**Tilting vacuum lifter for slabs**

**Who and why**
- Stone yards and metal shops store slabs upright and work them flat. Turning them in slings takes two people and chips edges.
- We want a crane attachment that grips one slab by vacuum and tilts it through 90 degrees, worked by one person.

**Slabs**
- Up to 250 kg flat, 125 kg upright.
- 600 x 400 to 1,200 x 1,200 mm, up to 30 mm thick, often wet and dusty.
- About one a minute.

**Safety (EN 13155)**
- Grip at least twice the rated load when the warning starts.
- Release takes two separate actions.
- If the air fails, the slab stays gripped for 5 minutes and does not swing down.
- The warning runs 4 hours without mains.

**Handling**
- A full tilt takes at most 10 s. It can stop anywhere and settles by no more than 5 degrees.
- No control needs more than 50 N.
- Hands stay 600 mm or more from the tilting mechanism.
- The handle's reach adjusts by at least 80 mm. It takes 200 N, shared by both hands.

**Size**
- Under 1.1 m high and under 55 kg.

**Must fit**
- A 1 tonne crane hook, which needs an opening of 45 x 55 mm.
- Shop air at 6 bar through a DN 7.2 coupling, 220 L/min of free air on average.
- The crane's pendant, 70 x 55 mm in section, parked at the operator's hands.

**Making it**
- 300 a year, by a lifting-gear maker with a welding and machine shop.
- No moulds or casting patterns.

The designer's answer:

**How much pad**

Grip comes first. 250 kg is 2,453 N. Upright, 125 kg is 1,226 N, but only friction carries it; at a coefficient of 0.5 it also needs 2,453 N of suction. The worst pose lies between, 27 degrees from upright, where pull and friction together need 1,226 x √5 = 2,741 N. I set the warning at 53 kPa, so a factor of two asks for 2 x 2,741 / 0.053 = 103,400 mm2.

The smallest slab is 600 x 400. Four round cups of 190 would fit on it, but with 21 mm lost all round to rim and seal they give 4 x π/4 x 148² = 68,800 mm2. Six would still fall just short, with six seals and a branched line. One pad of 520 x 320 has 478 x 278 inside its seal, 131,600 mm2 after the corners. That is 6,970 N at 53 kPa, or 2.8 times the flat load and 2.5 times the need in the worst pose, with 40 mm of slab left on every side.

The pad is 15 mm 6061 plate, milled. A foam ring stands 8 mm proud of its groove, and a 3 mm rubber mat takes the slab once the foam is squeezed. Channels in the mat lead air to the port. Four M8 screws hold the pad to a 10 mm steel bracket plate through rubber buffers, so it can settle on a slab that isn't quite square to it.

**Turning 125 kg**

The pad turns about a cross bar. With a 30 mm slab, the load's centre lies 57 + 15 + 3 + 15 = 90 mm from the bar's axis, which makes 110 N m. From the handle, 0.92 m away, that is 120 N, over the limit. A worm gear would hold by itself, but at 50 N on a 200 mm crank and 40% efficiency it takes seven turns a slab. An air cylinder does it with a flick of a valve.

A 200 mm stroke spans 90 degrees on a crank of 200/√2 = 141 mm. The lever arm is shortest with the pad upright, 98 mm. At 5 bar an 80 mm bore pushes 2,513 N, so 247 N m, 2.2 times the load. A 63 mm bore would give 153 N m, only 1.4 times, with friction and the pad's own weight still to come.

Laid along the handle, the cylinder would take the room of the controls and load the handle frame. I stand it upright under the hook. It then sets the height: 726 mm from pin to pin when extended, 965 mm overall.

Crank, square socket and both pad uprights are one weldment. Tilt torque passes straight through it; of twist, the 50 x 3 square bar and its lock screws take only the bushes' friction. The bar bends most if a tilt jams near upright: 2,513 N of push and 1,226 N of slab put 1,870 N on each bush. At the uprights, 129.5 mm away, that is 31 MPa over 7,800 mm3. It turns in two acetal bushes, 76.7 x 66 mm in their sleeves. 1,870 N on each is 0.37 MPa, so they run dry.

A pilot-operated check valve at each cylinder port traps the air when the lever is released or a tube fails. Trapped air is springy, so the slab will settle a little.

**Hanging it, and keeping hands away**

A single mast would have to stand beside the cylinder and pull off centre. Two leaning legs of 50 x 25 x 3 tube straddle it instead. Their eye plate is 8 mm S355, cranked 56 mm toward the slab, so that the hook pulls nearer to an upright slab's weight. With slab and lifter at about 300 kg, the lower bend sees 2,933 N x 56 mm over 223 x 8²/6 mm3, or 69 MPa. The hook hole, 54 x 63, runs into the upper bend, so it is milled after bending.

The handlebar stands 921 mm from the bar on two stainless tubes of 32 mm. Crank and fork sweep to about 163 mm, which leaves some 740 mm to the grips. Each arm takes 100 N at 1,022 mm with the handle out. At the cross bolt, where both walls are drilled, that is 98 N m over about 920 mm3, or 106 MPa, even if the solid stub inside carried nothing. The handle slides 100 mm in steps of 50; a thumb button at each arm lifts a catch.

**Air, vacuum and letting go**

An electric pump of some 100 W would need 400 Wh for four hours. Air is there anyway for the tilt, so a venturi makes the vacuum, and a 12 V, 2 Ah battery feeds only the alarm and a solenoid air saver. The nozzle's 1.8 mm throat passes about 180 L/min at 5 bar. The cylinder adds 12 L for a tilt there and back.

The vacuum is stored in a 2.4 litre tank behind a check valve. Dust is met by a strainer in each pad port, a filter before the tank and a drain under it. Gauge and pad switch read the pad itself through their own line, with no valve between, so a shut valve can't fake a grip. A second switch watches the tank.

To release, the operator presses a button and then slides a sleeve 23 mm. The sleeve shuts the tank before it vents the pad, so the reserve isn't wasted.

**Making 300 a year without moulds**

Nearly everything is laser-cut plate, sawn tube, or turned and milled bar. Bail and tank are welded and powder-coated, the tank lined with epoxy. Crank and bracket are welded and zinc-plated. The handle frame is stainless, because it is wet and handled all day. Bores that must line up, such as lug holes and bush sleeves, are cut under size and finished on the welded frame. The cover is one folded aluminium sheet, and the battery base is printed in nylon. Cylinder, gauges, switches, horn, battery, fittings and all valves but the release valve are bought.

**Order of assembly**

Weld, bore and coat the frames. Bolt in the cross member, fit bushes and flanges, and pin the cylinder to bail and crank. Pass the bar through, lock it, and hang the pad. Build the latches, slide the handle together and bolt it to the bail. Draw the tubes through the conduits while these lie open. Wire the control box on the bench, bolt it to the arms, join the lines, then fit cover and battery.

**Check against the brief**
The ledge, the shorter crank, the push-button valve, the air whistle and the filter with its bowl held by screws asked for below aren't in the model yet, and all of them hold up its release.

- Grip of twice the load: 2.8 flat, met. While tilting, 2.5 at a friction of 0.5; below 0.38 it falls under two, so wet slabs are to be tested. Handbooks give wet rubber 0.2 to 0.3, which leaves 1.1 to 1.6, a miss. A telescoping ledge must carry a tilted slab's lower edge; its room in the racks is to be worked out, within the 6 kg left.
- Slab sizes: met. The smallest has 40 mm to spare; the top of an upright 1,200 mm slab ends 128 mm below the hook hole.
- Two-action release: met at the release valve. The tank's drain also lets the grip go if it is unscrewed, and with a cock that would take one hand and one action. So a plug shuts it that opens only with a 6 mm hexagon key; it must stay shut while a slab hangs. The vacuum filter's bowl lets the grip go too, and it still unscrews by hand from below, a miss. A filter whose bowl is held by screws must take its place.
- Held for 5 minutes without air: to be tested. From 65 kPa, where the air saver reopens, only 0.29 L of leakage brings the tank to the warning, so rough stone is the risk; the tank must be sized to the leak measured on it.
- No swing when air fails, and settling under 5 degrees: I estimate 2 to 3 degrees in mid-stroke; to be tested.
- Warning for 4 hours: 2 Ah / 0.33 A = 6 hours by calculation, or 2 / 0.37 = 5.4 with the whistle's coil, but I rate continuous use at only 2 hours until that is proven; to be tested.
- Tilt of 90 degrees: the full stroke, met. Within 10 s: throttles are set for five; to be tested. Stopping anywhere: the released lever springs to centre, which vents both lines and shuts the pilot checks; how far the slab runs on is to be measured.
- 50 N at the controls: I expect 35 N at the sleeve; to be measured. Levelling a flat slab takes 2,453 x 56 / 977 = 141 N at the handle for the slab alone, a miss. Box and handle add their own weight to that; the total is to be worked out against the 200 N the handle takes. A shorter crank must let the stroke tilt past 90 degrees, so that the cylinder levels the slab and not the operator. How far past is to be worked out against torque and the room under the arms, also for light slabs, with which box and handle hang lower.
- Hands 600 mm away: 740 mm at the grips, 640 at the tilt lever and 615 at the release sleeve, but the lever keeps only one hand there. Nothing holds the other one back, a miss. The ball valve and the switches on the control box are nearer, and must be left alone during a tilt. A push-button valve at the left grip must feed the tilt lever, so that both hands and the operator stay back. Its place on the bar, and how its tubes follow the handle's 100 mm, are to be worked out.
- Reach of 80 mm: 100 mm, met.
- 200 N on the handle: 106 MPa in the arms, against a yield of about 210 for 304 stainless; the frame's own weight is still to be added, and the welds are to be tested.
- Height: 965 mm of the 1,100 allowed, met.
- Mass: the pieces add up to about 49 kg, so I state that and not the 43 of my budget. Under 55 either way, but all that is still to be built in must share the 6 kg left; to be weighed.
- Air: 180 + 12 = 192 L/min at one slab a minute, of the 220 there are, through a DN 7.2 plug, met.
- Hook opening 54 x 63 for 45 x 55, and pendant pocket 78 x 61 inside for 70 x 55: met.
- Wet dust, and the proof load of EN 13155: to be tested.

One weak spot I accept: the lifter is 1.09 m long upright and 1.17 m flat. The others stay open. Its handle end hangs low, both empty and with a flat slab: box and handle sit on that side of the hook, and a flat slab's centre lies 56 mm to the same side. With the hook 880 mm above it, the slab alone puts it nearly 4 degrees off level, and until the tilt reaches further the operator has to lift the handle to set it down square. The lower edge of a 1.2 m slab swings to about 310 mm short of the handlebar, so the operator must stay behind it; nothing ensures that until the push-button valve is in. A flat battery leaves the venturi running, which wastes air but keeps the grip; the alarm is then dead, and only the gauge shows the vacuum. That last one is a miss and can't stay: an air whistle must sound once the battery no longer holds its valve shut, with a coil of at most 0.5 W, or 0.04 A. Its room in the control box, its tap on the air line and its plug on the alarm board are to be worked out.

design.py (build123d, millimetres) builds the pieces and their assembly, and ends with product, the parts list, where each made piece names the folder of its shop programs. Its other words: bodies: what moves as one, the first standing still; joins: how the copies of a body hold; joints: a tree, each at 0 in the pose drawn; after: joints that move first; holds_by: the pair that keeps a setting, or hand, or load; flexible: thin and springy; stops: copies that meet at the end of a range; loops: pins that close a linkage; couples: gears, screws, belts and cables; followers: pushed along until they touch; springs: their two ends; order: each copy with the way it comes from, and how far; show: about six seconds of the product at work; stands: false if it is held, hung or bolted down; mounted: what a wall, door or bench holds; along: threaded on before the wire is fixed; window: a spring in windows of both bodies; carries: the load of its use; yearly: how many are made in a year; spec: the ratings, loads, sizes and flows of such a product; drives: what moves each axis; tools: tool points with their payload; harnesses: wires and cables with their ends, holds and runs, cut to length. Part 1 of 6:

FILE: design.py
"""Air-powered tilting vacuum plate lifter with one pad: 250 kg flat, 125 kg upright."""

from math import acos, atan2, cos, hypot, pi, radians, sin, sqrt, tan

from build123d import *


# Threads: diameter, pitch
G18, G14, G38 = (9.73, 0.907), (13.16, 1.337), (16.66, 1.337)  # ISO 228 G1/8, G1/4, G3/8
M3, M4, M5, M6, M8, M10 = (3, 0.5), (4, 0.7), (5, 0.8), (6, 1), (8, 1.25), (10, 1.5)
ROD_THREAD, NEEDLE_THREAD, LAMP_THREAD, HORN_THREAD, BOWL_THREAD = (20, 1.5), (7, 0.75), (12, 1), (28, 1.5), (31, 1)
PORT_DEEP, SMALL_PORT_DEEP = 12.5, 8.5  # of a G1/4 and a G1/8 port
CLEAR_M3, CLEAR_M4, CLEAR_M5, CLEAR_M6, CLEAR_G18, CLEAR_G14 = 3.4, 4.5, 5.5, 6.6, 10, 13.5  # clearance holes
SUNK_HOLE, SUNK_HEAD = CLEAR_M4, 9  # for ISO 10642 M4
CLOSE_M6 = 6.2  # where the screw locates the piece
EDGE = 0.5  # chamfer of turned pieces
EDGE_BREAK = 0.3  # brushed onto the cut edges of cover, instrument plate and arms
VENT = 4  # in hollows that are welded shut

# Cross bar and its bearings
BAR_Z, BAR, BAR_WALL, BAR_R, BAR_L = 160, 50, 3, 6, 454
BAR_HOLE, BAR_CUT, BAR_HOLE_R = 50.6, 50.8, 4.5  # milled; laser-cut or broached: they pass the largest EN 10219 tube, 50.5 with corners of 4.8
TILT = 90
SLEEVE_D, SLEEVE_BORE, SLEEVE_L, SLEEVE_X = 88.9, 77, 66, 178
SLEEVE_CHAMFER, SLEEVE_HOLE = 0.8, 18  # the lock screw goes in through the hole
BUSH_D, BUSH_L, BUSH_TAP = 76.7, 66.6, 10
LOCK_HOLE, LOCK_HEAD_HOLE = 10.5, 16.2  # for the shank and head of an M10 cap screw
STRIP, STRIP_L = (20, 12), 390  # the lock screws' nut, inside the bar
FLANGE_D, FLANGE_T, FLANGE_SCREW_R, FLANGE_HOLE_R = 88, 4, 32, 2
CAP_HEAD, CAP_DEEP = 5, 17

# Bail
LEG_W, LEG_T, LEG_R, LEG_LEAN = 50, 25, 5, 8.4
LEG_TOP_X, LEG_TOP_Z = 87, 828
LEG_WALL, LEG_SLOT, LEG_VENT_AT = 3, 8.4, 62
EYE_T, EYE_BEND, EYE_OFFSET = 8, 60, 56
EYE_BEND_R = 18  # the least for cold-bent S355 of this thickness
EYE_FOOT_Z, EYE_BEND_Z, EYE_TOP_Z = 811, 833, 965
EYE_HALF_WIDTHS = (114.5, 111.5, 105.5, 92, 82.5)  # at the foot and at both ends of each bend
EYE_SHOULDER, EYE_SHOULDER_R = (52, 945), 25
HOOK_R, HOOK_Z, HOOK_TIP_R, HOOK_TIP_Z = 27, 924, 15, 903
PIN_D, PIN_L, PIN_GRIP = 20, 55, 49.4
CLIP_GROOVE, CLIP_SLOT, CLIP_T = 19, 1.3, 1.2  # DIN 471, 20
TOP_PIN_Y, TOP_PIN_Z = -32, 791
LUG_T, LUG_GAP, LUG_R, LUG_TOP_Z, LUG_CREST, LUG_CREST_R = 8, 32.6, 17, 833, -4, 10
MEMBER, MEMBER_WALL, MEMBER_R, MEMBER_TOP_Z = 25, 2, 4, 260
TAB_L, TAB_T, TAB_R = 75, 3, 5
BOSS_D, BOSS_L, BOSS_Y = 32, 30, -16
STUB_SCREW_HOLE = 11

# Hose guide on the right leg
GUIDE_TOP_Z, GUIDE_W, GUIDE_H, GUIDE_BACK, GUIDE_T = 392, 80, 70, 42, 2
GUIDE_SCREWS = (-14, -56)  # along the leg from the guide's top edge
GUIDE_STUD = (-42, -28)  # on the guide's front: across and along the leg
GUIDE_TIE, TIE_SPAN, TIE_HOLE = (17, -36), 13.5, 5  # the cable tie: behind the leg's face, along the leg

# Crank and cylinder
BORE, STROKE, ROD_D = 80, 200, 25
CRANK_R, CRANK_ANGLE, CRANK_T, CRANK_HUB, CRANK_END_R = STROKE / sqrt(2), 40, 12, 38, 20
CRANK_KNEE, CRANK_HEEL, CRANK_FILLET = 50, 66, 18  # below the bar's axis
SOCKET, SOCKET_WALL, SOCKET_R, SOCKET_L, SOCKET_CUT = 57, 3.2, 8, 116, 57.2  # 2 1/4 inch telescoping tube
CYL_SQUARE, CYL_EYE, CYL_EYE_W, REAR_CAP, BARREL_L, FRONT_CAP = 92, 33, 32, 44, 245, 38
BARREL_D, NOSE_D, NOSE_L, TIE_D, TIE_GRID = 87, 45, 20, 10, (70, 70)
FORK_W, FORK_T, FORK_GAP, FORK_THROAT, FORK_L = 48, 44, 20, 40, 80
ROD_THREAD_L, ROD_IN_FORK = 40, 28
THRUST_D, THRUST_T, CRANK_SCREW_X = 34, 3.8, -25
PISTON_SEAL, PISTON_SEALS_AT, WEAR_BAND = (72.5, 4), (6, 27), (76, 10)
CAP_SPIGOT, BARREL_SEAL, TIE_IN, TIE_NUT = 6, (75, 2.5), 28, (16, 22)
CUSHION, CUSHION_SEAL, NEEDLE_X, NEEDLE_SEAT_Y, NEEDLE_SEAL, NEEDLE_SEAL_AT, BLEED = (30, 25), (37, 3), -22, -12, (4.5, 1.5), 11, 2.5
ROD_BUSH, ROD_SEAL, ROD_SEAL_IN, WIPER = (28, 20), (24.5, 3.5), 9.5, (33, 5)

# Pad
PAD_W, PAD_H, PAD_T, PAD_R, PAD_Y, PAD_EDGE_R = 520, 320, 15, 60, 57, 5
PAD_RIM, SEAL_W, GROOVE_DEEP, SEAL_H, MAT_T = 6, 15, 8, 16, 3
PAD_PORT, STRAINER = (130, -100), (20, 2)
SENSE_PORT, SENSE_HOLE = (70, -100), 1.5  # for gauge and alarm; through so small a hole a torn tube leaks less than the venturi draws
SENSE_ROOM = (16, 1.5)  # behind the sensing port's strainer, so that all of its gauze breathes
MAT_INSET, MAT_PORT_D, CHANNEL_W = 25, 16, 4  # the mat laps the strainers' rims
CHANNEL_CROSS, OVAL_X, OVAL_RADII = (220, 120), 100, (50, 100)  # a cross and two ovals lead the air to the port
OVAL_BRIDGE = 20  # keeps the cut mat in one piece
DUCT, DUCT_DEEP, DUCT_OUT = (22, 6), 2, 7  # under the mat's rim, from each end of the cross to the gutter inside the seal
PAD_SCREW_GRID, PAD_SCREW_SINK = (180, 100), 18  # for ISO 10642 M8
BRACKET_W, BRACKET_H, BRACKET_T, BRACKET_R, BRACKET_HOLE = 220, 140, 10, 20, 16.5
BUFFER_D, BUFFER_T, BRACKET_GAP = 32, 10, 8  # the nuts squeeze the buffers to the gap
NUT_FLATS, NUT_HEAD, NUT_SHANK = 22, 8, 16
UPRIGHT_T, UPRIGHT_GAP, UPRIGHT_HALF, UPRIGHT_FOOT, UPRIGHT_R = 8, 89, 40, 50, 18

# Handle frame
ARM_X, ARM_Z, ARM_D, ARM_WALL = 170, 245, 32, 2
OIL_HOLE, OIL_HOLE_Y = 8, -710
ARM_BORE, SLIDER_D, ARM_BUSH_BORE = 28.2, 27.8, 27.4  # the arm's bore is sized after welding; the bush passes a guide tube 0.3 over size
SEAT_W, SEAT_L, SEAT_T, SEAT_IN = 64, 56, 4, 22  # the tank stands on a plate on each arm, so that no hole weakens the tube
STUB_D, STUB_L, STUB_TAP, CROSS_BOLT_Y = 28, 60, 22, -46
SPIGOT_D, BOSS_SOCKET, STUB_GAP = 25, 21, 0.5  # the sockets are bored after welding
CONDUIT_D, CONDUIT_WALL, CONDUIT_SLOT = 16, 1, (40, 12.5)
CONDUIT_END_Y, REAR_SLOT_Y, FRONT_SLOT_Y = -20, -222, -705
CONDUIT_PLUG = (3, 11)  # head, depth
TRIM_T, TRIM_LAP = 0.5, 1.2  # rubber edging in the slots
BLOCK_Y, BLOCK, BLOCK_IN, BLOCK_OUT = -798, 40, 43, 33
PIPE_D, PIPE_WALL = 26.9, 2  # cross tube, guide tubes and handlebar
BLOCK_R, BLOCK_BORE, PIPE_HOLE, CROSS_SOCKET = 3, 32.3, 27.2, 8
BUSH_SEAT = 30  # the block's front bore: stops the arm, and leaves the stop screw its thread
ARM_BUSH_OUT = 14

# Telescoping handlebar
HANDLEBAR_Y, HANDLEBAR_X, EXTENSION, EXTENSION_STEP = -921, 325, 100, 50
TEE_D, TEE_L, BRANCH_FROM, BRANCH_L, TEE_SCREW_Y = 33.7, 66, 6, 66, -878
GRIP_D, GRIP_BORE, GRIP_FLANGE, GRIP_L, GRIP_END = 36, 25, 40, 120, 5
GUIDE_FRONT_Y, GUIDE_REAR_Y, STOP_SCREW_Y, STOP_SLOT_W = -903, -500, -808, 8
OVERTRAVEL = 1  # past the first and last catch hole, so that the catches drop in before the stops meet
PLUG_L, HOUSING_SPIGOT, HOUSING_L = 30, 20, 40
CATCH_D, CATCH_NOSE, CATCH_LIFT, CATCH_TOP, CATCH_SHOULDER, CATCH_SEAT = 12, 8, 2.8, 4, -11, 11
PUSH_D, PUSH_TIP, PUSH_CONE, PUSH_TRAVEL, PUSH_SPRING_L = 8, 2.4, 10, 11, 28  # cone and catch are packed with lithium grease
PUSH_BORE, BAR_PUSH_HOLE, TEE_PUSH_HOLE = 8.2, 9, 12
BUTTON_Y, BUTTON_CAP = -950, (10, 1, 4)  # the cap's diameter, crown and skirt
E_CLIP_GROOVE, E_CLIP_SLOT, E_CLIP_T = 6, 0.75, 0.7  # DIN 6799, 6
HOLDER_X, HOLDER_W, HOLDER_DEEP, HOLDER_TOP, HOLDER_H, HOLDER_T, HOLDER_LEAN = -44, 82, 65, 60, 135, 2, 9.5
HOLDER_SLOT = (56, 98)

# Slide valve
VALVE_X, VALVE_Z, CORE_D, CORE_L, CORE_COLLAR, CORE_FLATS = -156, 318, 30, 100, 9, 32
SLIDE_D, SLIDE_L, SLIDE_TRAVEL = 36, 68, 23
RING_AT, RING, RING_GROOVE = (24, 53, 65), (29.5, 2), (33.4, 2.7)  # from the sleeve's left end; in silicone grease
RECESS, RELIEF_D = (27, 50), 31.2  # between the first two O-rings
TANK_HOLE_AT, PAD_HOLE_AT, CROSS_HOLE, CORE_BORE, CORE_TAP = 50, 77.5, 3.5, 7, 10  # from the core's left end
WAIST_D, WAIST_L, WAIST_RAMP = 28, 4, 2.5  # air passes under an O-ring that stands over it
SAFETY_AT, SAFETY_D, SAFETY_FLOOR, SAFETY_TRAVEL, SAFETY_H, SAFETY_SCREW_R = 17.8, 8, 5, 3.2, 9.1, 10.7
SAFETY_FLAT, SAFETY_SCREW, SAFETY_SCREW_SUNK, SAFETY_POCKET = 2.8, (3, 8), 6, (4.2, 6.8)
EAR_T, EAR_W, EAR_SCREW_X, EAR_TAP = 3, 34, (-194, -140), 8

# Lever valve
LEVER_BODY, LEVER_BODY_Y, LEVER_Y, LEVER_SWING = (38, 104, 22), -796, -835, 18
TURRET_H, LEVER_SOCKET, LEVER_PIVOT_H, LEVER_H = 10, (21, 15), 44, 57
FEED_PORT_Y, LEVER_PORT_PITCH, LEVER_SCREW_X = -773.5, 8.5, 12
LEVER_PORT_DEEP, LEVER_TAP, LEVER_SCREW_SUNK, SHELF = 8, 6, 7, (34, 22)
LEVER_PORTS = {"R": (-1, 2), "A": (1, 1), "P": (-1, 0), "B": (1, -1), "S": (-1, -2)}  # side, pitches behind the feed port
SPOOL_D, SPOOL_WAIST, SPOOL_LAND, SPOOL_STEM, SPOOL_HEAD, CHAMBER, CHAMBER_PITCH = 10, 6, 5, 12, 6, (13, 3), 7
CENTRING_Y, CENTRING_SPRING = -823, (11.2, 8.8, 20)
LEVER_BALL, LEVER_PIN, FINGER_D, FINGER_L, FINGER_BALL, DRIVER_D, TURRET_BORE = 14, (3, 18), 3, 11, 5, 8, 16

# Cover
COVER_W, COVER_T, COVER_R, COVER_SEAM = 400, 1.5, 1.5, 0.4
COVER_PLAY, COVER_COAT = 1, 0.1  # beside and over each end of the tank
COVER_SPACER = (10, 5.3, 0.8)  # with the two coats it fills the play under each screw, where the side is free to spring
COVER_REAR_Y, COVER_CREST_Y, COVER_FRONT_Y = -153, -328, -394
COVER_FOOT_Z, COVER_LIP_Z, COVER_TOP_Z = 266, 293, 404
COVER_SCREW = (-240, 273)
NOTCH_Y, NOTCH_W, NOTCH_TOP_Z = -338, 70, 298
ALARM_AT, ALARM_WINDOW = (-108, 54), (100, 72)  # on the sloping face, from its lower edge
AIR_GAUGE_AT, AIR_GAUGE_D, VACUUM_GAUGE_AT, VACUUM_GAUGE_D = (12, 56), 42, (120, 56), 68
REGULATOR_X, AIR_Y, INLET, OVERRIDE_SLOT, OVERRIDE_Z = 105, -196, (182, -182), (69, -180), 416
KNOB_HOLE, INLET_HOLE, OVERRIDE_CUT = 30, 20, (36, 10)
BATTERY_NOTCH = 27  # in the rear wall's corner; from the battery's axis

# Tank and what it carries
TANK_H, TANK_DEEP, TANK_WALL, TANK_R, TANK_Y = 120, 60, 2.5, 6, -276
END_T, END_R, END_LAND, END_SCREW_LAND, END_LAP, WING_DROP, WING_Y = 5, 3, 4, 8, 2, 20, -172
FOOT_X, FOOT_T, FOOT_W, FOOT_L, FOOT_R, FOOT_PITCH = 128, 8, 20, 50, 2, 32
TANK_BOSS_D, TANK_BOSS_H, TANK_BOSS_HOLE, TANK_BOSS_IN = 24, 10.5, 20, 2  # the spigot ends within the wall, so that the floor drains dry
AIR_Z, MANIFOLD_X, MANIFOLD_DEEP, MANIFOLD_H = 362, 133, 52, 34
MANIFOLD_SCREWS, MANIFOLD_TAP, PLUG_TAP = ((-12, -10), (-12, 10)), 9, 10  # y, z from the air line
CHECK_X, FILTER_AT, SWITCH_AT, TANK_SWITCH_AT, DRAIN_X = -62, (-20, 320), (36, 298), (-108, 318), 0
SENSE_BLOCK, SENSE_BLOCK_L, SENSE_CROSS_AT, SENSE_LINK = 25, 36, 14, 5
VENTURI, VENTURI_L, VENTURI_SUCTION, OUTLET_D = (40, 30), 80, 22, 7
NOZZLE_FLATS, NOZZLE_HEAD, NOZZLE_RELIEF, NOZZLE_THREAD_END = 22, 20, (11.2, 2.5), 10
NOZZLE_L, NOZZLE_NOSE, NOZZLE_FEED, NOZZLE_BORE, NOZZLE_LAND = 24, 5, 3, 1.8, 6
NOZZLE_EXIT, NOZZLE_CONE, NOZZLE_TIP = 3, 4.5, 4  # Laval nozzle: the bore widens to the exit
NOZZLE_RING, NOZZLE_RING_SEAT = (13, 2), (18, 1.5)
DIFFUSER_AT, DIFFUSER_D, DIFFUSER_L, DIFFUSER_MOUTH, THROAT, FLARE_D, FLARE_L = 26, 10, 32, 6, 4, 5.5, 12
DIFFUSER_LAND, DIFFUSER_PILOT = (10.04, 12), 9.9  # only the land behind the mouth is a press fit
BATTERY_Z, BATTERY, BATTERY_L, BATTERY_R, BATTERY_CATCH, BATTERY_KEY = 318, 44, 78, 8, (12, 5), (2, 4)
BASE_MOUTH_Y, BASE_DEEP, BASE_FLOOR, BASE_WALL, BASE_PLAY, BASE_LEAD = -156, 58, 5, 2.5, 0.3, 1
BASE_SIDE, BASE_FOOT, CATCH_WINDOW, CATCH_PLAY = 9, (26, 11), (15, 7), 0.5
INSERT = (5, 6)  # heat-set insert M4
BASE_SCREW_Y, BLADE_PITCH, BLADE, BLADE_L, BLADE_TAIL = (-182, -208), 16, (6.3, 0.8), 21, 8  # the tail is a DIN 46244 tab
BLADE_SHOULDER, BLADE_TIP, BLADE_TAPER, BLADE_PLAY = (8.3, 1), (4.7, 0.3), 1.5, 0.2
PLATE_T, PLATE_W, PLATE_BEHIND, PLATE_FROM, PLATE_TOP_Z, PLATE_STUD, PLATE_STUD_HOLE = 2, 352, 37.5, 14, 394, (100, 383), 7
BALL_VALVE_AT, BALL_STEM, BALL_VALVE_L = (-340, 282), 40, 62

# Alarm unit
ALARM, ALARM_WALL, ALARM_CORNER = (106, 78, 35.5), 1.5, 3.5
ALARM_FLANGE, ALARM_SCREW_GRID = 13, (122, 48)
METER_AT, METER_CUT, LAMP_AT, HORN_AT, MODE_AT, MODE_HOLE = (-23, 12), (30, 15), (6, 21), (28, -1), (-24, -21), 20
BOARD, BOARD_AT, BOARD_R, BOARD_GRID, BOARD_HOLE = (78, 52, 1.6), (0, 5), 2, (68, 42), 3.2
STANDOFF_D, STANDOFF_L = 4.2, 6  # clinch standoffs M3; the clinch nuts have the same shank
HEADERS = {"battery": (-8, -19), "tank switch": (5, -19), "coil": (18, -19), "pad switch": (-5, 13)}  # JST XH
PANEL_TAGS = {"meter": (METER_AT, 12, 2), "lamp": (LAMP_AT, 14, 2), "horn": (HORN_AT, 14, 2), "mode": (MODE_AT, 14, 3)}  # place, depth, number
PANEL_HEADERS = {"meter": (-22, 21), "lamp": (16, 21), "horn": (30, 8), "mode": (-32, -10)}  # JST PH, which take no plug of the harness
TAG, TAG_PITCH = (0.8, 2.8, 5), 4.2  # solder tags
WIRE_HOLE, WIRE_HOLE_AT, GROMMET, GROMMET_LIP = 16, (0, -27), (21, 12), 2  # the grommet passes the XH plugs one by one

# Tubes, leads and their clips
VACUUM_TUBE, AIR_TUBE, GAUGE_TUBE, LEAD, WIRE = 10, 6, 4, 3.9, 1.6
VALVE_ELBOW_LEAN = (0, 10)  # the inner elbow is swivelled, so that its tube clears the cross tube
CLIP_BAND, CLIP_STUD_OFF, CLIP_GRIP = (10, 1.2), 8, 2.4
CLIP_BORES = {"Tube clip": VACUUM_TUBE, "Harness clip": 8, "Lead clip": 6, "Small clip": GAUGE_TUBE}
FLOOR_CLIPS = {  # under the tank: x, y, and the angle at which the stud stands
    "Tube clip-1": (-62, TANK_Y, 180), "Harness clip-1": (ALARM_AT[0], -286, 0), "Small clip-1": (85, TANK_Y, 0), "Small clip-2": (36, TANK_Y, 0),
}
WALL_CLIPS = {"Lead clip-1": (10, 341, 90), "Lead clip-2": (-72, 305, 35), "Small clip-3": (-138, 292, 120)}  # on its rear wall: x, z, angle
BAR_CLIP_X, SENSE_TIE_Y = 88, -168  # the sensing tube is held on each side of the tilt
ARM_TIES_Y, ARM_TIE_Z, PILOT_TIE, PILOT_TIE_PITCH = (-60, -142), 258, (40, -42), 20  # ties round the right arm, and round a tie rod of the cylinder
SLOT_RAMP, SLOT_EXIT = 24, 19  # from a slot's middle to where a tube lies straight in the conduit; the slope at which the cylinder's tubes leave it
FAN_AT, TANK_JACKET, PAD_CORES_AT, PANEL_LEAD_L = 4, 10, (-3, -2, 29), 85  # in the alarm unit: where braid and jackets end; the panel's leads

# The pad's hose hangs in a loop
HOSE_L, HOSE_LOOP = 705, ((378, -345, 234), (338, -242, 112), (230, -118, 38))

# Ratings
AIR_BAR, VACUUM_BAR, FLAT_KG, UPRIGHT_KG = 5, 0.8, 250, 125

X, Y, Z = Vector(1, 0, 0), Vector(0, 1, 0), Vector(0, 0, 1)
UP, DOWN = (Align.CENTER, Align.CENTER, Align.MIN), (Align.CENTER, Align.CENTER, Align.MAX)
SIDES = (-1, 1)

CRANK_END = (-CRANK_R * cos(radians(CRANK_ANGLE)), -CRANK_R * sin(radians(CRANK_ANGLE)))
TOP_PIN, CRANK_PIN = Vector(0, TOP_PIN_Y, TOP_PIN_Z), Vector(0, CRANK_END[0], BAR_Z + CRANK_END[1])
PIN_TO_PIN = (CRANK_PIN - TOP_PIN).length
CYLINDER = Plane(TOP_PIN, x_dir=X, z_dir=CRANK_PIN - TOP_PIN)
CRANK_ARM = (CRANK_PIN - Z * BAR_Z).cross(CYLINDER.z_dir).length
LOCK_SCREWS_X = (-SLEEVE_X, SLEEVE_X, CRANK_SCREW_X)
BARREL_AT = CYL_EYE + REAR_CAP
PISTON_AT = BARREL_AT + CAP_SPIGOT + STROKE
ROD_L = PIN_TO_PIN - FORK_L + ROD_IN_FORK - PISTON_AT
PAD = Plane((0, PAD_Y, BAR_Z), x_dir=X, z_dir=-Y)
CHANNELS = [((-CHANNEL_CROSS[0], 0), (CHANNEL_CROSS[0], 0)), ((0, -CHANNEL_CROSS[1]), (0, CHANNEL_CROSS[1])),
            *[((OVAL_BRIDGE - OVAL_X, s * r), (OVAL_X - OVAL_BRIDGE, s * r)) for r in OVAL_RADII for s in SIDES]]
DUCTS = [Rot(0, 0, 90 * k) * Pos(CHANNEL_CROSS[k % 2] + DUCT_OUT, 0) for k in range(4)]
BRACKET_Y = PAD_Y - BRACKET_GAP - BRACKET_T
LEG_WAY = Vector(-sin(radians(LEG_LEAN)), 0, cos(radians(LEG_LEAN)))
LEG = Plane((0, 0, 0), x_dir=Y.cross(LEG_WAY), z_dir=LEG_WAY)
PLUMB = Plane(LEG.location.inverse())  # level and upright, as the leg sees them
LEG_TOP = Plane((0, 0, (LEG_TOP_Z - BAR_Z) / LEG_WAY.Z), x_dir=PLUMB.x_dir, z_dir=PLUMB.z_dir)
LEG_BOSS_AT = LEG_TOP.from_local_coords((ARM_X - LEG_TOP_X, 0, ARM_Z - LEG_TOP_Z))
LEG_SCREWS_AT = [(GUIDE_TOP_Z - BAR_Z) / LEG_WAY.Z + along for along in GUIDE_SCREWS]
BOSS_BACK_Y = BOSS_Y + BOSS_L
MEMBER_AT = Vector(0, BOSS_BACK_Y - MEMBER / 2, MEMBER_TOP_Z - MEMBER / 2)
MEMBER_HALF = LEG_TOP_X + (LEG_TOP_Z - MEMBER_AT.Z) * tan(radians(LEG_LEAN)) - LEG_W / 2 / LEG_WAY.Z - 0.5
CONDUIT_X, CONDUIT_L = (ARM_D + CONDUIT_D) / 2, CONDUIT_END_Y - BLOCK_Y - BLOCK / 2
BLOCK_TOP_Z = ARM_Z + BLOCK / 2
CATCH_Y = GUIDE_REAR_Y + HOUSING_L / 2
CATCH_HOLE, CATCH_HOLES_Y = CATCH_NOSE + 1, [CATCH_Y - out for out in range(0, EXTENSION + 1, EXTENSION_STEP)]
TANK_SCREWS_Y = [TANK_Y + s * FOOT_PITCH / 2 for s in SIDES]
CROSS_TUBE_HALF = ARM_X - BLOCK_IN + CROSS_SOCKET
LEVER_SCREWS = [(side * LEVER_SCREW_X, FEED_PORT_Y + pitches * LEVER_PORT_PITCH) for side, pitches in ((-1, -1), (1, 0), (-1, 1))]  # between the ports
BLOCK_SCREWS = {-1: ([(x + ARM_X, BLOCK_Y) for x in EAR_SCREW_X], M5, EAR_TAP), 1: (LEVER_SCREWS[:1], M4, LEVER_TAP)}
SHELF_Y, SHELF_T = BLOCK_Y + BLOCK / 2, (BLOCK - ARM_D) / 2
SHELF_SCREWS = [(x, y - SHELF_Y) for x, y in LEVER_SCREWS[1:]]
STOP_SLOT_AT, STOP_SLOT_L = STOP_SCREW_Y + EXTENSION / 2 - GUIDE_REAR_Y, EXTENSION + 2 * OVERTRAVEL + M5[0]
PUSH_L = CATCH_Y + CATCH_D / 2 + 1 - BUTTON_Y
PUSH_FLOOR = BUTTON_Y + PUSH_L + PUSH_TRAVEL - GUIDE_REAR_Y
CATCH_EYE = -CATCH_LIFT - (PUSH_BORE - PUSH_D) / 2
E_CLIP_Y = (TEE_SCREW_Y + PLUG_L / 2, GUIDE_REAR_Y - HOUSING_SPIGOT - PUSH_SPRING_L - E_CLIP_T)
CORE_R = CORE_D / 2 - 0.07
WAIST = [(r, PAD_HOLE_AT + s * (WAIST_L / 2 + out)) for s in SIDES for r, out in ((WAIST_D / 2, 0), (CORE_R, WAIST_RAMP))[::s]]
FLAT_FROM, FLAT_L = SAFETY_SCREW_R - SAFETY_SCREW[0] / 2 - SAFETY_FLOOR - SAFETY_TRAVEL, SAFETY_SCREW[0] + SAFETY_TRAVEL + 0.3
SPOOL_H = LEVER_BODY[2] / 2
SPOOL_TRAVEL, SPOOL_TAIL = FINGER_L * sin(radians(LEVER_SWING)), FEED_PORT_Y - LEVER_Y + 3 * CHAMBER_PITCH + SPOOL_LAND / 2
PANEL = Plane((0, COVER_FRONT_Y, COVER_LIP_Z), x_dir=X, z_dir=(0, COVER_LIP_Z - COVER_TOP_Z, COVER_CREST_Y - COVER_FRONT_Y))
PLATE = PANEL.offset(-PLATE_BEHIND)
TANK_X = COVER_W / 2 - COVER_T - COVER_PLAY - END_T
TANK_Z = ARM_Z + ARM_D / 2 + SEAT_T + FOOT_T + TANK_H / 2
TANK_REAR_Y, TANK_FRONT_Y, TANK_FLOOR_Z = TANK_Y + TANK_DEEP / 2, TANK_Y - TANK_DEEP / 2, TANK_Z - TANK_H / 2
TANK_PORTS = {
    "check": (Vector(CHECK_X, TANK_REAR_Y, AIR_Z), Y),
    "filter": (Vector(FILTER_AT[0], TANK_REAR_Y, FILTER_AT[1]), Y),
    "drain": (Vector(DRAIN_X, TANK_Y, TANK_FLOOR_Z), -Z),
    "switch": (Vector(TANK_SWITCH_AT[0], TANK_REAR_Y, TANK_SWITCH_AT[1]), Y),
}
MANIFOLD_PORTS = (  # regulator, inlet, the cross drilling's plug
    ((0, 0, 0), X, G14, PORT_DEEP),
    ((INLET[0] - MANIFOLD_X, INLET[1] - AIR_Y, MANIFOLD_H / 2), -Z, G14, PORT_DEEP),
    ((INLET[0] - MANIFOLD_X, -MANIFOLD_DEEP / 2, 0), Y, G18, PLUG_TAP),
)
GALLERIES = (  # from the regulator's port and from the plug's, which crosses the first and ends under the inlet
    (*MANIFOLD_PORTS[0][:2], 8, INLET[0] - MANIFOLD_X + 2),
    (*MANIFOLD_PORTS[2][:2], 7, MANIFOLD_DEEP / 2 + INLET[1] - AIR_Y + 2),
)
END_WINGS = {-1: (BATTERY_Z, [(y, BATTERY_Z) for y in BASE_SCREW_Y]), 1: (AIR_Z, [(AIR_Y + y, AIR_Z + z) for y, z in MANIFOLD_SCREWS])}  # height, screws
CHECK_L = AIR_Y - VENTURI[0] / 2 - TANK_REAR_Y - TANK_BOSS_H
BATTERY_X, BASE_ROOM, BASE_L = -TANK_X + BASE_SIDE + BATTERY / 2, BATTERY + 2 * BASE_PLAY, BASE_DEEP + BASE_FLOOR


def leg_x(z):
    """The middle of the right leg at this height."""
    return LEG_TOP_X + (LEG_TOP_Z - z) * tan(radians(LEG_LEAN))


def on(at, way, x=None):
    """A place whose z axis points along way."""
    return Plane(Vector(at), x_dir=x, z_dir=way).location


def drill(at, way, d, deep, point=False):
    """A hole in the piece being built; a blind one ends in the drill's point."""
    with Locations(on(at, way)):
        Cylinder(d / 2, deep, align=UP, mode=Mode.SUBTRACT)
        if point:
            with Locations((0, 0, deep)):
                Cone(d / 2, 0, 0.3 * d, align=UP, mode=Mode.SUBTRACT)


def core_hole(thread, deep=0):
    """The tap drill, and how far it goes for a thread of this depth."""
    d, pitch = thread
    return round(d - pitch, 1), round(deep + 1.7 * pitch, 1)


def tap(at, way, thread, deep, point=True):
    """A blind tapped hole, with the core drilled on under the tap's tip."""
    drill(at, way, thread[0], deep)
    drill(at, way, *core_hole(thread, deep), point)


def boss(at, way, d, high):
    with Locations(on(at, way)):
        Cylinder(d / 2, high, align=UP)


def hexagon(flats, start, high):
    with BuildSketch(Plane.XY.offset(start)) as outline:
        RegularPolygon(flats / 2, 6, major_radius=False)
    extrude(outline.sketch, high)


def half_section(*points):
    """The (radius, z) outline of a turned piece."""
    with BuildSketch(Plane.XZ) as outline:
        Polygon(*points, align=None)
    return outline.sketch


def turned_hexagon(flats, start, high):
    """Hexagon bar with its corners turned off at both ends."""
    r, end, drop = flats / 2 - EDGE, start + high, flats / 10
    out = r + drop / tan(radians(30))
    with BuildPart() as bar:
        hexagon(flats, start, high)
        revolve(half_section((0, start), (r, start), (out, start + drop), (out, end - drop), (r, end), (0, end)), Axis.Z, mode=Mode.INTERSECT)
    return bar.part


def end_rims(builder):
    """The round edges at both ends of a turned piece."""
    rims = builder.edges().filter_by(GeomType.CIRCLE).group_by(Axis.Z)
    return rims[0] + rims[-1]


def box_section(w, h, wall, r, plane=Plane.XY):
    with BuildSketch(plane) as outline:
        RectangleRounded(w, h, r)
        RectangleRounded(w - 2 * wall, h - 2 * wall, r - wall, mode=Mode.SUBTRACT)
    return outline.sketch


def ring_section(d, bore, plane=Plane.XY):
    with BuildSketch(plane) as outline:
        Circle(d / 2)
        Circle(bore / 2, mode=Mode.SUBTRACT)
    return outline.sketch


def nearest(vertices, *points):
    return [vertices.sort_by_distance(Vector(*p))[0] for p in points]


def folded_section(path, t, r, plane):
    """The section of folded sheet: path is one face, the metal lies to its left, r is the inside radius."""
    path = [Vector(*p) for p in path]
    ways = [(b - a).normalized() for a, b in zip(path, path[1:])]
    lefts = [Z.cross(w) for w in (ways[0], *ways, ways[-1])]
    other = [p + (a + b) * (t / (1 + a.dot(b))) for p, a, b in zip(path, lefts, lefts[1:])]
    with BuildSketch(plane) as outline:
        Polygon(*path, *other[::-1], align=None)
        for k in range(1, len(path) - 1):
            turns_left = ways[k - 1].cross(ways[k]).Z > 0
            fillet(nearest(outline.vertices(), other[k] if turns_left else path[k]), r)
            fillet(nearest(outline.vertices(), path[k] if turns_left else other[k]), r + t)
    return outline.sketch


def cut_edges(builder, t):
    """The edges on both faces of a sheet piece of thickness t, along its outline and its holes."""
    def across(edge):
        return round(edge.length, 3) == t

    return [edge for face in builder.faces() if any(map(across, face.edges())) for edge in face.edges() if not across(edge)]


def tangent(point, centre, r, side):
    """Where a line from point touches the circle."""
    dx, dy = point[0] - centre[0], point[1] - centre[1]
    angle = atan2(dy, dx) + side * acos(r / hypot(dx, dy))
    return centre[0] + r * cos(angle), centre[1] + r * sin(angle)


def make_ring(d, bore, high):
    with BuildPart() as ring:
        extrude(ring_section(d, bore), high)
    return ring.part


# ---------------------------------------------------------------- Bail


def hook_hole():
    """Pear hole for a 1 t crane hook. Origin: the centre of its large arc."""
    flank = acos((HOOK_R - HOOK_TIP_R) / (HOOK_Z - HOOK_TIP_Z))
    rounds = ((HOOK_TIP_R, HOOK_TIP_Z - HOOK_Z), (HOOK_R, 0))
    touch = [(r * sin(flank), z - r * cos(flank)) for r, z in rounds]
    with BuildSketch() as pear:
        Polygon(*touch, *[(-x, z) for x, z in touch[::-1]], align=None)
        for r, z in rounds:
            with Locations((0, z)):
                Circle(r)
    return pear.sketch


def cranked_plate():
    """The eye plate without its hole."""
    mid_r, bend = EYE_BEND_R + EYE_T / 2, radians(EYE_BEND)
    slant = (EYE_OFFSET - 2 * mid_r * (1 - cos(bend))) / sin(bend)
    foot, low, slant_low, slant_high, high = EYE_HALF_WIDTHS
    start = Vector(0, 0, EYE_BEND_Z - EYE_FOOT_Z)
    end = start + Vector(0, EYE_OFFSET, 2 * mid_r * sin(bend) + slant * cos(bend))

    def across(origin, way, angle):
        return Plane(origin + Vector(0, 1 - cos(angle), sin(angle)) * (way * mid_r), x_dir=X, z_dir=(0, sin(angle), cos(angle)))

    with BuildPart() as plate:
        with BuildSketch(Plane.XZ):
            Polygon((-foot, 0), (foot, 0), (low, start.Z), (-low, start.Z), align=None)
        extrude(amount=EYE_T / 2, both=True)
        for origin, way, first, last in ((start, 1, low, slant_low), (end, -1, high, slant_high)):
            for share in (0, 0.25, 0.5, 0.75, 1):
                with BuildSketch(across(origin, way, bend * share)):
                    Rectangle(2 * (first + (last - first) * share), EYE_T)
            loft()
        ramp = across(start, 1, bend)
        with BuildSketch(Plane(ramp.origin, x_dir=X, z_dir=-ramp.y_dir)):
            Polygon((-slant_low, 0), (slant_low, 0), (slant_high, slant), (-slant_high, slant), align=None)
        extrude(amount=EYE_T / 2, both=True)
        right, left = ((s * EYE_SHOULDER[0], EYE_SHOULDER[1] - EYE_FOOT_Z) for s in (1, -1))
        with BuildSketch(Plane.XZ.offset(-EYE_OFFSET)) as head:
            with BuildLine():
                Polyline(left, (-high, end.Z), (high, end.Z), right)
                ThreePointArc(right, (0, EYE_TOP_Z - EYE_FOOT_Z), left)
            make_face()
            fillet(nearest(head.vertices(), left, right), EYE_SHOULDER_R)
        extrude(amount=EYE_T / 2, both=True)
    return plate.part


def make_eye_plate():
    """Origin: middle of the lower edge."""
    with BuildPart() as plate:
        add(cranked_plate())
        with BuildSketch(Plane.XZ.offset(-EYE_OFFSET)), Locations((0, HOOK_Z - EYE_FOOT_Z)):
            add(hook_hole())
        extrude(amount=EYE_T, both=True, mode=Mode.SUBTRACT)
    return plate.part


def make_lug():
    """Origin: the pin."""
    face, foot, top = -EYE_T / 2 - TOP_PIN_Y, EYE_FOOT_Z - TOP_PIN_Z, LUG_TOP_Z - TOP_PIN_Z
    crest, heel = (LUG_CREST, top), (face + EYE_T / 2, foot)
    with BuildPart() as lug:
        with BuildSketch() as outline:
            Polygon(heel, (face, foot), (face, top), crest, tangent(crest, (0, 0), LUG_R, 1), tangent(heel, (0, 0), LUG_R, -1), align=None)
            fillet(nearest(outline.vertices(), crest), LUG_CREST_R)
            Circle(LUG_R)
            Circle(PIN_D / 2, mode=Mode.SUBTRACT)
        extrude(amount=LUG_T / 2, both=True)
    return lug.part


def make_left_leg():
    """Origin: where the leg's middle line meets the bar's axis; +x looks outward."""
    with BuildPart() as leg:
        extrude(box_section(LEG_W, LEG_T, LEG_WALL, LEG_R), LEG_TOP.origin.Z + LEG_W)
        split(bisect_by=LEG_TOP, keep=Keep.BOTTOM)
        with Locations(LEG_TOP):
            Box(2 * LEG_W, LEG_SLOT, LEG_TOP_Z - EYE_FOOT_Z, align=DOWN, mode=Mode.SUBTRACT)  # takes the eye plate
        drill(PLUMB.x_dir * -LEG_W, PLUMB.x_dir, SLEEVE_D, 2 * LEG_W)  # coped to the sleeve
        drill(LEG_BOSS_AT - Y * LEG_T, Y, BOSS_D, 2 * LEG_T)
        drill((0, 0, LEG_VENT_AT), -X, VENT, LEG_W)
    return leg.part


def make_right_leg():
    with BuildPart() as leg:
        add(make_left_leg())
        for z in LEG_SCREWS_AT:
            drill((0, 0, z), -Y, M3[0], LEG_T)
    return leg.part


def make_leg_cap():
    with BuildPart() as cap:
        with BuildSketch() as outline:
            Rectangle(LEG_W, (LEG_T - EYE_T) / 2, align=(Align.CENTER, Align.MIN))
            fillet(outline.vertices().group_by(Axis.Y)[-1], LEG_R)
        extrude(amount=LEG_WALL)
    return cap.part


def make_sleeve():
    with BuildPart() as sleeve:
        extrude(ring_section(SLEEVE_D, SLEEVE_BORE), SLEEVE_L / 2, both=True)
        chamfer(end_rims(sleeve), SLEEVE_CHAMFER)
        drill((0, 0, 0), -Y, SLEEVE_HOLE, SLEEVE_D)
    return sleeve.part


def make_cross_member():
    with BuildPart() as member:
        extrude(box_section(MEMBER, MEMBER, MEMBER_WALL, MEMBER_R, Plane.YZ), MEMBER_HALF + MEMBER, both=True)
        for s in SIDES:
            split(bisect_by=Plane((s * MEMBER_HALF, 0, 0), z_dir=(s * LEG.x_dir.X, 0, LEG.x_dir.Z)), keep=Keep.BOTTOM)
    return member.part


def make_member_tab():
    """Origin: the stub screw, which clamps the tab to the back of the arm boss."""
    high = 2 * (MEMBER_TOP_Z - ARM_Z)
    with BuildPart() as tab:
        with BuildSketch():
            with Locations(((TAB_L - high) / 2, 0)):
                RectangleRounded(TAB_L, high, TAB_R)
            Circle(STUB_SCREW_HOLE / 2, mode=Mode.SUBTRACT)
        extrude(amount=TAB_T)
    return tab.part


def make_arm_boss():
    with BuildPart() as arm_boss:
        Cylinder(BOSS_D / 2 - 0.05, BOSS_L, align=UP)
        drill((0, 0, 0), Z, SPIGOT_D, BOSS_SOCKET)
        drill((0, 0, 0), Z, STUB_SCREW_HOLE, BOSS_L)
        chamfer(end_rims(arm_boss), EDGE)
    return arm_boss.part


def make_hose_guide():
    """Origin: on the leg's front face and middle line, at the guide's top edge; z runs up the leg."""
    inner, slope = LEG_W / 2 - GUIDE_W, tan(radians(LEG_LEAN))
    flat = inner + 2 * GUIDE_T
    with BuildPart() as guide:
        extrude(folded_section([(inner, GUIDE_BACK), (inner, -GUIDE_T), (LEG_W / 2, -GUIDE_T)], GUIDE_T, GUIDE_T, Plane.XY.offset(-GUIDE_H)), GUIDE_H - flat * slope, dir=Z)
        with BuildSketch(Plane.XZ):
            Polygon((flat, -flat * slope), (LEG_W, -LEG_W * slope), (LEG_W, -flat * slope), align=None)  # the top edge is level
        extrude(amount=2 * GUIDE_T, both=True, mode=Mode.SUBTRACT)
        for along in GUIDE_SCREWS:
            drill((0, 0, along), -Y, CLEAR_M3, GUIDE_T)
        with BuildSketch(Plane.YZ.offset(inner)):
            with Locations(GUIDE_TIE), GridLocations(TIE_SPAN, 0, 2, 1):
                Circle(TIE_HOLE / 2)
        extrude(amount=GUIDE_T, mode=Mode.SUBTRACT)
    return guide.part


# ---------------------------------------------------------------- Cross bar, crank and pins


def make_cross_bar():
    with BuildPart() as bar:
        extrude(box_section(BAR, BAR, BAR_WALL, BAR_R), BAR_L / 2, both=True)
        for z in LOCK_SCREWS_X:
            drill((0, 0, z), -Y, LOCK_HOLE, BAR)
        drill((0, 0, BAR_CLIP_X), -X, M3[0], BAR)  # for the sensing tube's clip
    return bar.part


def make_nut_strip():
    with BuildPart() as strip:
        Box(*STRIP, STRIP_L)
        for z in LOCK_SCREWS_X:
            drill((0, -STRIP[1], z), Y, M10[0], 2 * STRIP[1])
    return strip.part


def make_bush():
    with BuildPart() as bush:
        Cylinder(BUSH_D / 2, BUSH_L)
        chamfer(end_rims(bush), SLEEVE_CHAMFER)
        with BuildSketch():
            RectangleRounded(BAR_HOLE, BAR_HOLE, BAR_HOLE_R)
        extrude(amount=BUSH_L, both=True, mode=Mode.SUBTRACT)
        drill((0, 0, 0), -Y, LOCK_HEAD_HOLE, BUSH_D)
        for s in SIDES:
            for spot in PolarLocations(FLANGE_SCREW_R, 4).local_locations:
                tap(spot.position + Z * (s * BUSH_L / 2), Z * -s, M4, BUSH_TAP)
    return bush.part


def make_flange():
    with BuildPart() as flange:
        with BuildSketch():
            Circle(FLANGE_D / 2)
            RectangleRounded(BAR_CUT, BAR_CUT, FLANGE_HOLE_R, mode=Mode.SUBTRACT)
        extrude(amount=FLANGE_T)
        with Locations((0, 0, FLANGE_T)), PolarLocations(FLANGE_SCREW_R, 4):
            CounterSinkHole(SUNK_HOLE / 2, SUNK_HEAD / 2, counter_sink_angle=90)
    return flange.part


def make_crank():
    """Origin: the bar's axis. The dog leg clears the cross member when the pad lies flat."""
    knee, heel = (-CRANK_HUB, -CRANK_KNEE), (CRANK_HUB, -CRANK_HEEL)
    corners = [heel, (CRANK_HUB, CRANK_HUB), (-CRANK_HUB, CRANK_HUB), knee]
    with BuildPart() as crank:
        with BuildSketch() as outline:
            Polygon(*corners, tangent(knee, CRANK_END, CRANK_END_R, 1), tangent(heel, CRANK_END, CRANK_END_R, -1), align=None)
            fillet(nearest(outline.vertices(), *corners), CRANK_FILLET)
            RectangleRounded(SOCKET_CUT, SOCKET_CUT, SOCKET_R, mode=Mode.SUBTRACT)
            with Locations(CRANK_END):
                Circle(CRANK_END_R)
                Circle(PIN_D / 2, mode=Mode.SUBTRACT)
        extrude(amount=CRANK_T / 2, both=True)
    return crank.part


def make_crank_socket():
    with BuildPart() as socket:
        extrude(box_section(SOCKET, SOCKET, (SOCKET - BAR_CUT) / 2, SOCKET_R), SOCKET_L / 2, both=True)
        drill((0, 0, CRANK_SCREW_X), -Y, LOCK_HOLE, SOCKET)
    return socket.part


def make_pin():
    with BuildPart() as pin:
        Cylinder(PIN_D / 2 - 0.03, PIN_L)
        chamfer(end_rims(pin), EDGE)
        for s in SIDES:
            extrude(ring_section(PIN_D, CLIP_GROOVE, Plane.XY.offset(s * PIN_GRIP / 2)), s * CLIP_SLOT, mode=Mode.SUBTRACT)
    return pin.part


def make_thrust_washer():
    return make_ring(THRUST_D, PIN_D + 0.2, THRUST_T)

# ---------------------------------------------------------------- Pad


def pad_outline(inset, z, width=None):
    """The pad's outline set in by inset; with a width, a band."""
    with BuildSketch(Plane.XY.offset(z)) as outline:
        RectangleRounded(PAD_W - 2 * inset, PAD_H - 2 * inset, PAD_R - inset)
        if width:
            RectangleRounded(PAD_W - 2 * (inset + width), PAD_H - 2 * (inset + width), PAD_R - inset - width, mode=Mode.SUBTRACT)
    return outline.sketch


def make_pad_base():
    """Origin: middle of the back; the suction face looks to -z. It hangs on the heads of four screws, which are set in with sealant."""
    with BuildPart() as base:
        extrude(pad_outline(0, -PAD_T), PAD_T)
        fillet(base.edges().group_by(Axis.Z)[-1], PAD_EDGE_R)
        extrude(pad_outline(PAD_RIM, -PAD_T, SEAL_W), GROOVE_DEEP, mode=Mode.SUBTRACT)
        with BuildSketch(Plane.XY.offset(-PAD_T)) as ducts:
            with Locations(*DUCTS):
                SlotOverall(*DUCT)
        extrude(ducts.sketch, DUCT_DEEP, mode=Mode.SUBTRACT)
        drill((*PAD_PORT, 0), -Z, G14[0], PAD_T)  # G1/4 port
        for port in (PAD_PORT, SENSE_PORT):
            drill((*port, -PAD_T), Z, *STRAINER)
        drill((*SENSE_PORT, STRAINER[1] - PAD_T), Z, *SENSE_ROOM)
        tap((*SENSE_PORT, 0), -Z, G18, SMALL_PORT_DEEP, point=False)  # G1/8 port
        drill((*SENSE_PORT, 0), -Z, SENSE_HOLE, PAD_T)
        with Locations(on(Z * -PAD_T, -Z, X)), GridLocations(*PAD_SCREW_GRID, 2, 2):
            CounterSinkHole(M8[0] / 2, PAD_SCREW_SINK / 2, counter_sink_angle=90)
    return base.part


def make_pad_seal():
    with BuildPart() as seal:
        extrude(pad_outline(PAD_RIM, 0, SEAL_W), SEAL_H)
    return seal.part


def make_friction_mat():
    with BuildPart() as mat:
        extrude(pad_outline(MAT_INSET, 0), MAT_T)
        with BuildSketch():
            with Locations(PAD_PORT, SENSE_PORT):
                Circle(MAT_PORT_D / 2)
            for start, end in CHANNELS:
                SlotCenterPoint((Vector(start) + Vector(end)) / 2, end, CHANNEL_W)
            for r in OVAL_RADII:
                for s in SIDES:
                    with BuildLine(mode=Mode.PRIVATE):
                        oval_end = CenterArc((s * OVAL_X, 0), r, -90 * s, 180)
                    SlotArc(oval_end, CHANNEL_W)
        extrude(amount=MAT_T, mode=Mode.SUBTRACT)
    return mat.part


def make_bracket_plate():
    with BuildPart() as plate:
        with BuildSketch():
            RectangleRounded(BRACKET_W, BRACKET_H, BRACKET_R)
            with GridLocations(*PAD_SCREW_GRID, 2, 2):
                Circle(BRACKET_HOLE / 2, mode=Mode.SUBTRACT)
        extrude(amount=BRACKET_T)
    return plate.part


def make_bracket_upright():
    """Origin: the bar's axis. It is welded round the crank's socket, so that crank and pad turn as one."""
    with BuildPart() as upright:
        with BuildSketch() as outline:
            Polygon((BRACKET_Y, -UPRIGHT_FOOT), (BRACKET_Y, UPRIGHT_FOOT), (-UPRIGHT_HALF, UPRIGHT_HALF), (-UPRIGHT_HALF, -UPRIGHT_HALF), align=None)
            fillet(outline.vertices().group_by(Axis.X)[0], UPRIGHT_R)
            RectangleRounded(SOCKET_CUT, SOCKET_CUT, SOCKET_R, mode=Mode.SUBTRACT)
        extrude(amount=UPRIGHT_T / 2, both=True)
    return upright.part


def make_shoulder_nut():
    """Origin: under the head. The shank seats on the pad and limits the buffer's squeeze."""
    with BuildPart() as nut:
        Cylinder(NUT_SHANK / 2, BRACKET_T + BRACKET_GAP, align=DOWN)
        chamfer(nut.edges().group_by(Axis.Z)[0], EDGE)
        add(turned_hexagon(NUT_FLATS, 0, NUT_HEAD))
        Hole(M8[0] / 2)
    return nut.part


def make_pad_buffer():
    return make_ring(BUFFER_D, BRACKET_HOLE, BUFFER_T)


# ---------------------------------------------------------------- Handle frame (z runs rearward along the arm, y downward)


def make_arm_stub():
    """Origin: the boss's face. The screw draws the spigot onto the socket's floor; the narrow shoulder stays clear."""
    with BuildPart() as stub:
        boss((0, 0, -STUB_L), Z, STUB_D, STUB_L - STUB_GAP)
        boss((0, 0, BOSS_SOCKET), -Z, SPIGOT_D - 0.05, BOSS_SOCKET + STUB_GAP)
        chamfer(end_rims(stub), 2 * EDGE)
        tap((0, 0, BOSS_SOCKET), -Z, M10, STUB_TAP)
        drill((0, -ARM_D, CROSS_BOLT_Y - BOSS_Y), Y, CLEAR_M6, 2 * ARM_D)
    return stub.part


def make_arm():
    with BuildPart() as arm:
        extrude(ring_section(ARM_D, ARM_BORE), BLOCK_Y - BOSS_Y)
        drill((0, -ARM_D, CROSS_BOLT_Y - BOSS_Y), Y, CLEAR_M6, 2 * ARM_D)
        for y in CATCH_HOLES_Y:
            drill((0, 0, y - BOSS_Y), Y, CATCH_HOLE, ARM_D)
        drill((0, 0, OIL_HOLE_Y - BOSS_Y), -Y, OIL_HOLE, ARM_D)  # over the guide tube
        outside = arm.faces().sort_by(SortBy.AREA)[-1]
        chamfer(outside.edges().filter_by(GeomType.LINE, reverse=True), EDGE_BREAK)
    return arm.part


def make_tank_seat():
    """Origin: on top of the arm; +x looks inward."""
    with BuildPart() as seat:
        with BuildSketch():
            with Locations((SEAT_IN, 0)):
                RectangleRounded(SEAT_W, SEAT_L, BLOCK_R)
            with Locations((ARM_X - FOOT_X, 0)), GridLocations(0, FOOT_PITCH, 1, 2):
                Circle(CLEAR_M6 / 2, mode=Mode.SUBTRACT)
        extrude(amount=SEAT_T)
    return seat.part


def slotted_conduit(front_slot):
    """Origin: the rear end. front_slot: 1 underneath, -1 on top."""
    with BuildPart() as conduit:
        extrude(ring_section(CONDUIT_D, CONDUIT_D - 2 * CONDUIT_WALL), -CONDUIT_L)
        for y, side in ((REAR_SLOT_Y, -1), (FRONT_SLOT_Y, front_slot)):
            with BuildSketch(Plane((0, 0, y - CONDUIT_END_Y), x_dir=Z, z_dir=Y * side)):
                SlotOverall(*CONDUIT_SLOT)
            extrude(amount=CONDUIT_D, mode=Mode.SUBTRACT)
    return conduit.part


def make_inner_conduit():
    return slotted_conduit(1)


def make_outer_conduit():
    return slotted_conduit(-1)


def arm_block(side):
    """Origin: on the arm's axis, in the product's directions."""
    screws, thread, deep = BLOCK_SCREWS[side]
    with BuildPart() as block:
        with BuildSketch():
            with Locations((side * (BLOCK_OUT - BLOCK_IN) / 2, 0)):
                RectangleRounded(BLOCK_IN + BLOCK_OUT, BLOCK, BLOCK_R)
        extrude(amount=BLOCK / 2, both=True)
        drill((0, 0, 0), Y, BLOCK_BORE, BLOCK)
        drill((0, 0, 0), -Y, BUSH_SEAT, BLOCK)
        drill((-side * BLOCK_IN, 0, 0), X * side, PIPE_HOLE, CROSS_SOCKET)
        drill((0, 0, 0), X * -side, VENT, BLOCK_IN)
        drill((0, STOP_SCREW_Y - BLOCK_Y, 0), -Z, M5[0], BLOCK)
        for x, y in screws:
            tap((x, y - BLOCK_Y, BLOCK / 2), -Z, thread, deep)
    return block.part


def make_left_block():
    return arm_block(-1)


def make_right_block():
    return arm_block(1)


def make_valve_shelf():
    """Lengthens the right block's top under the lever valve. Origin: middle of the edge at the block."""
    with BuildPart() as shelf:
        with BuildSketch() as outline:
            Rectangle(*SHELF, align=(Align.CENTER, Align.MIN))
            fillet(outline.vertices().group_by(Axis.Y)[-1], BLOCK_R)
            with Locations(*SHELF_SCREWS):
                Circle(M4[0] / 2, mode=Mode.SUBTRACT)
        extrude(amount=SHELF_T)
    return shelf.part


def make_cross_tube():
    with BuildPart() as tube:
        extrude(ring_section(PIPE_D, PIPE_D - 2 * PIPE_WALL), CROSS_TUBE_HALF, both=True)
    return tube.part


def make_arm_bush():
    with BuildPart() as bush:
        extrude(ring_section(BUSH_SEAT - 0.05, ARM_BUSH_BORE), -BLOCK / 2)
        extrude(ring_section(ARM_D, ARM_BUSH_BORE, Plane.XY.offset(-BLOCK / 2)), -ARM_BUSH_OUT)
        chamfer(end_rims(bush), EDGE)
        drill((0, 0, STOP_SCREW_Y - BLOCK_Y), Y, CLEAR_M5, ARM_D)
    return bush.part


# ---------------------------------------------------------------- Telescoping handlebar


def make_guide_tube():
    """Origin: the rear end."""
    with BuildPart() as tube:
        extrude(ring_section(PIPE_D, PIPE_D - 2 * PIPE_WALL), GUIDE_FRONT_Y - GUIDE_REAR_Y)
        drill((0, -PIPE_D, TEE_SCREW_Y - GUIDE_REAR_Y), Y, CLOSE_M6, 2 * PIPE_D)
        with BuildSketch(Plane((0, 0, STOP_SLOT_AT), x_dir=Z, z_dir=Y)):
            SlotOverall(STOP_SLOT_L, STOP_SLOT_W)  # the stop screw runs here
        extrude(amount=PIPE_D, mode=Mode.SUBTRACT)
    return tube.part


def make_catch_housing():
    """Origin: the shoulder on the guide tube's end."""
    with BuildPart() as housing:
        Cylinder(SLIDER_D / 2, HOUSING_L, align=UP)
        Cylinder(PIPE_D / 2 - PIPE_WALL - 0.1, HOUSING_SPIGOT, align=DOWN)
        chamfer(end_rims(housing), 2 * EDGE)
        drill((0, 0, PUSH_FLOOR), -Z, PUSH_BORE, 2 * HOUSING_L)
        drill((0, -CATCH_SEAT, HOUSING_L / 2), Y, CATCH_D, ARM_D)
    return housing.part
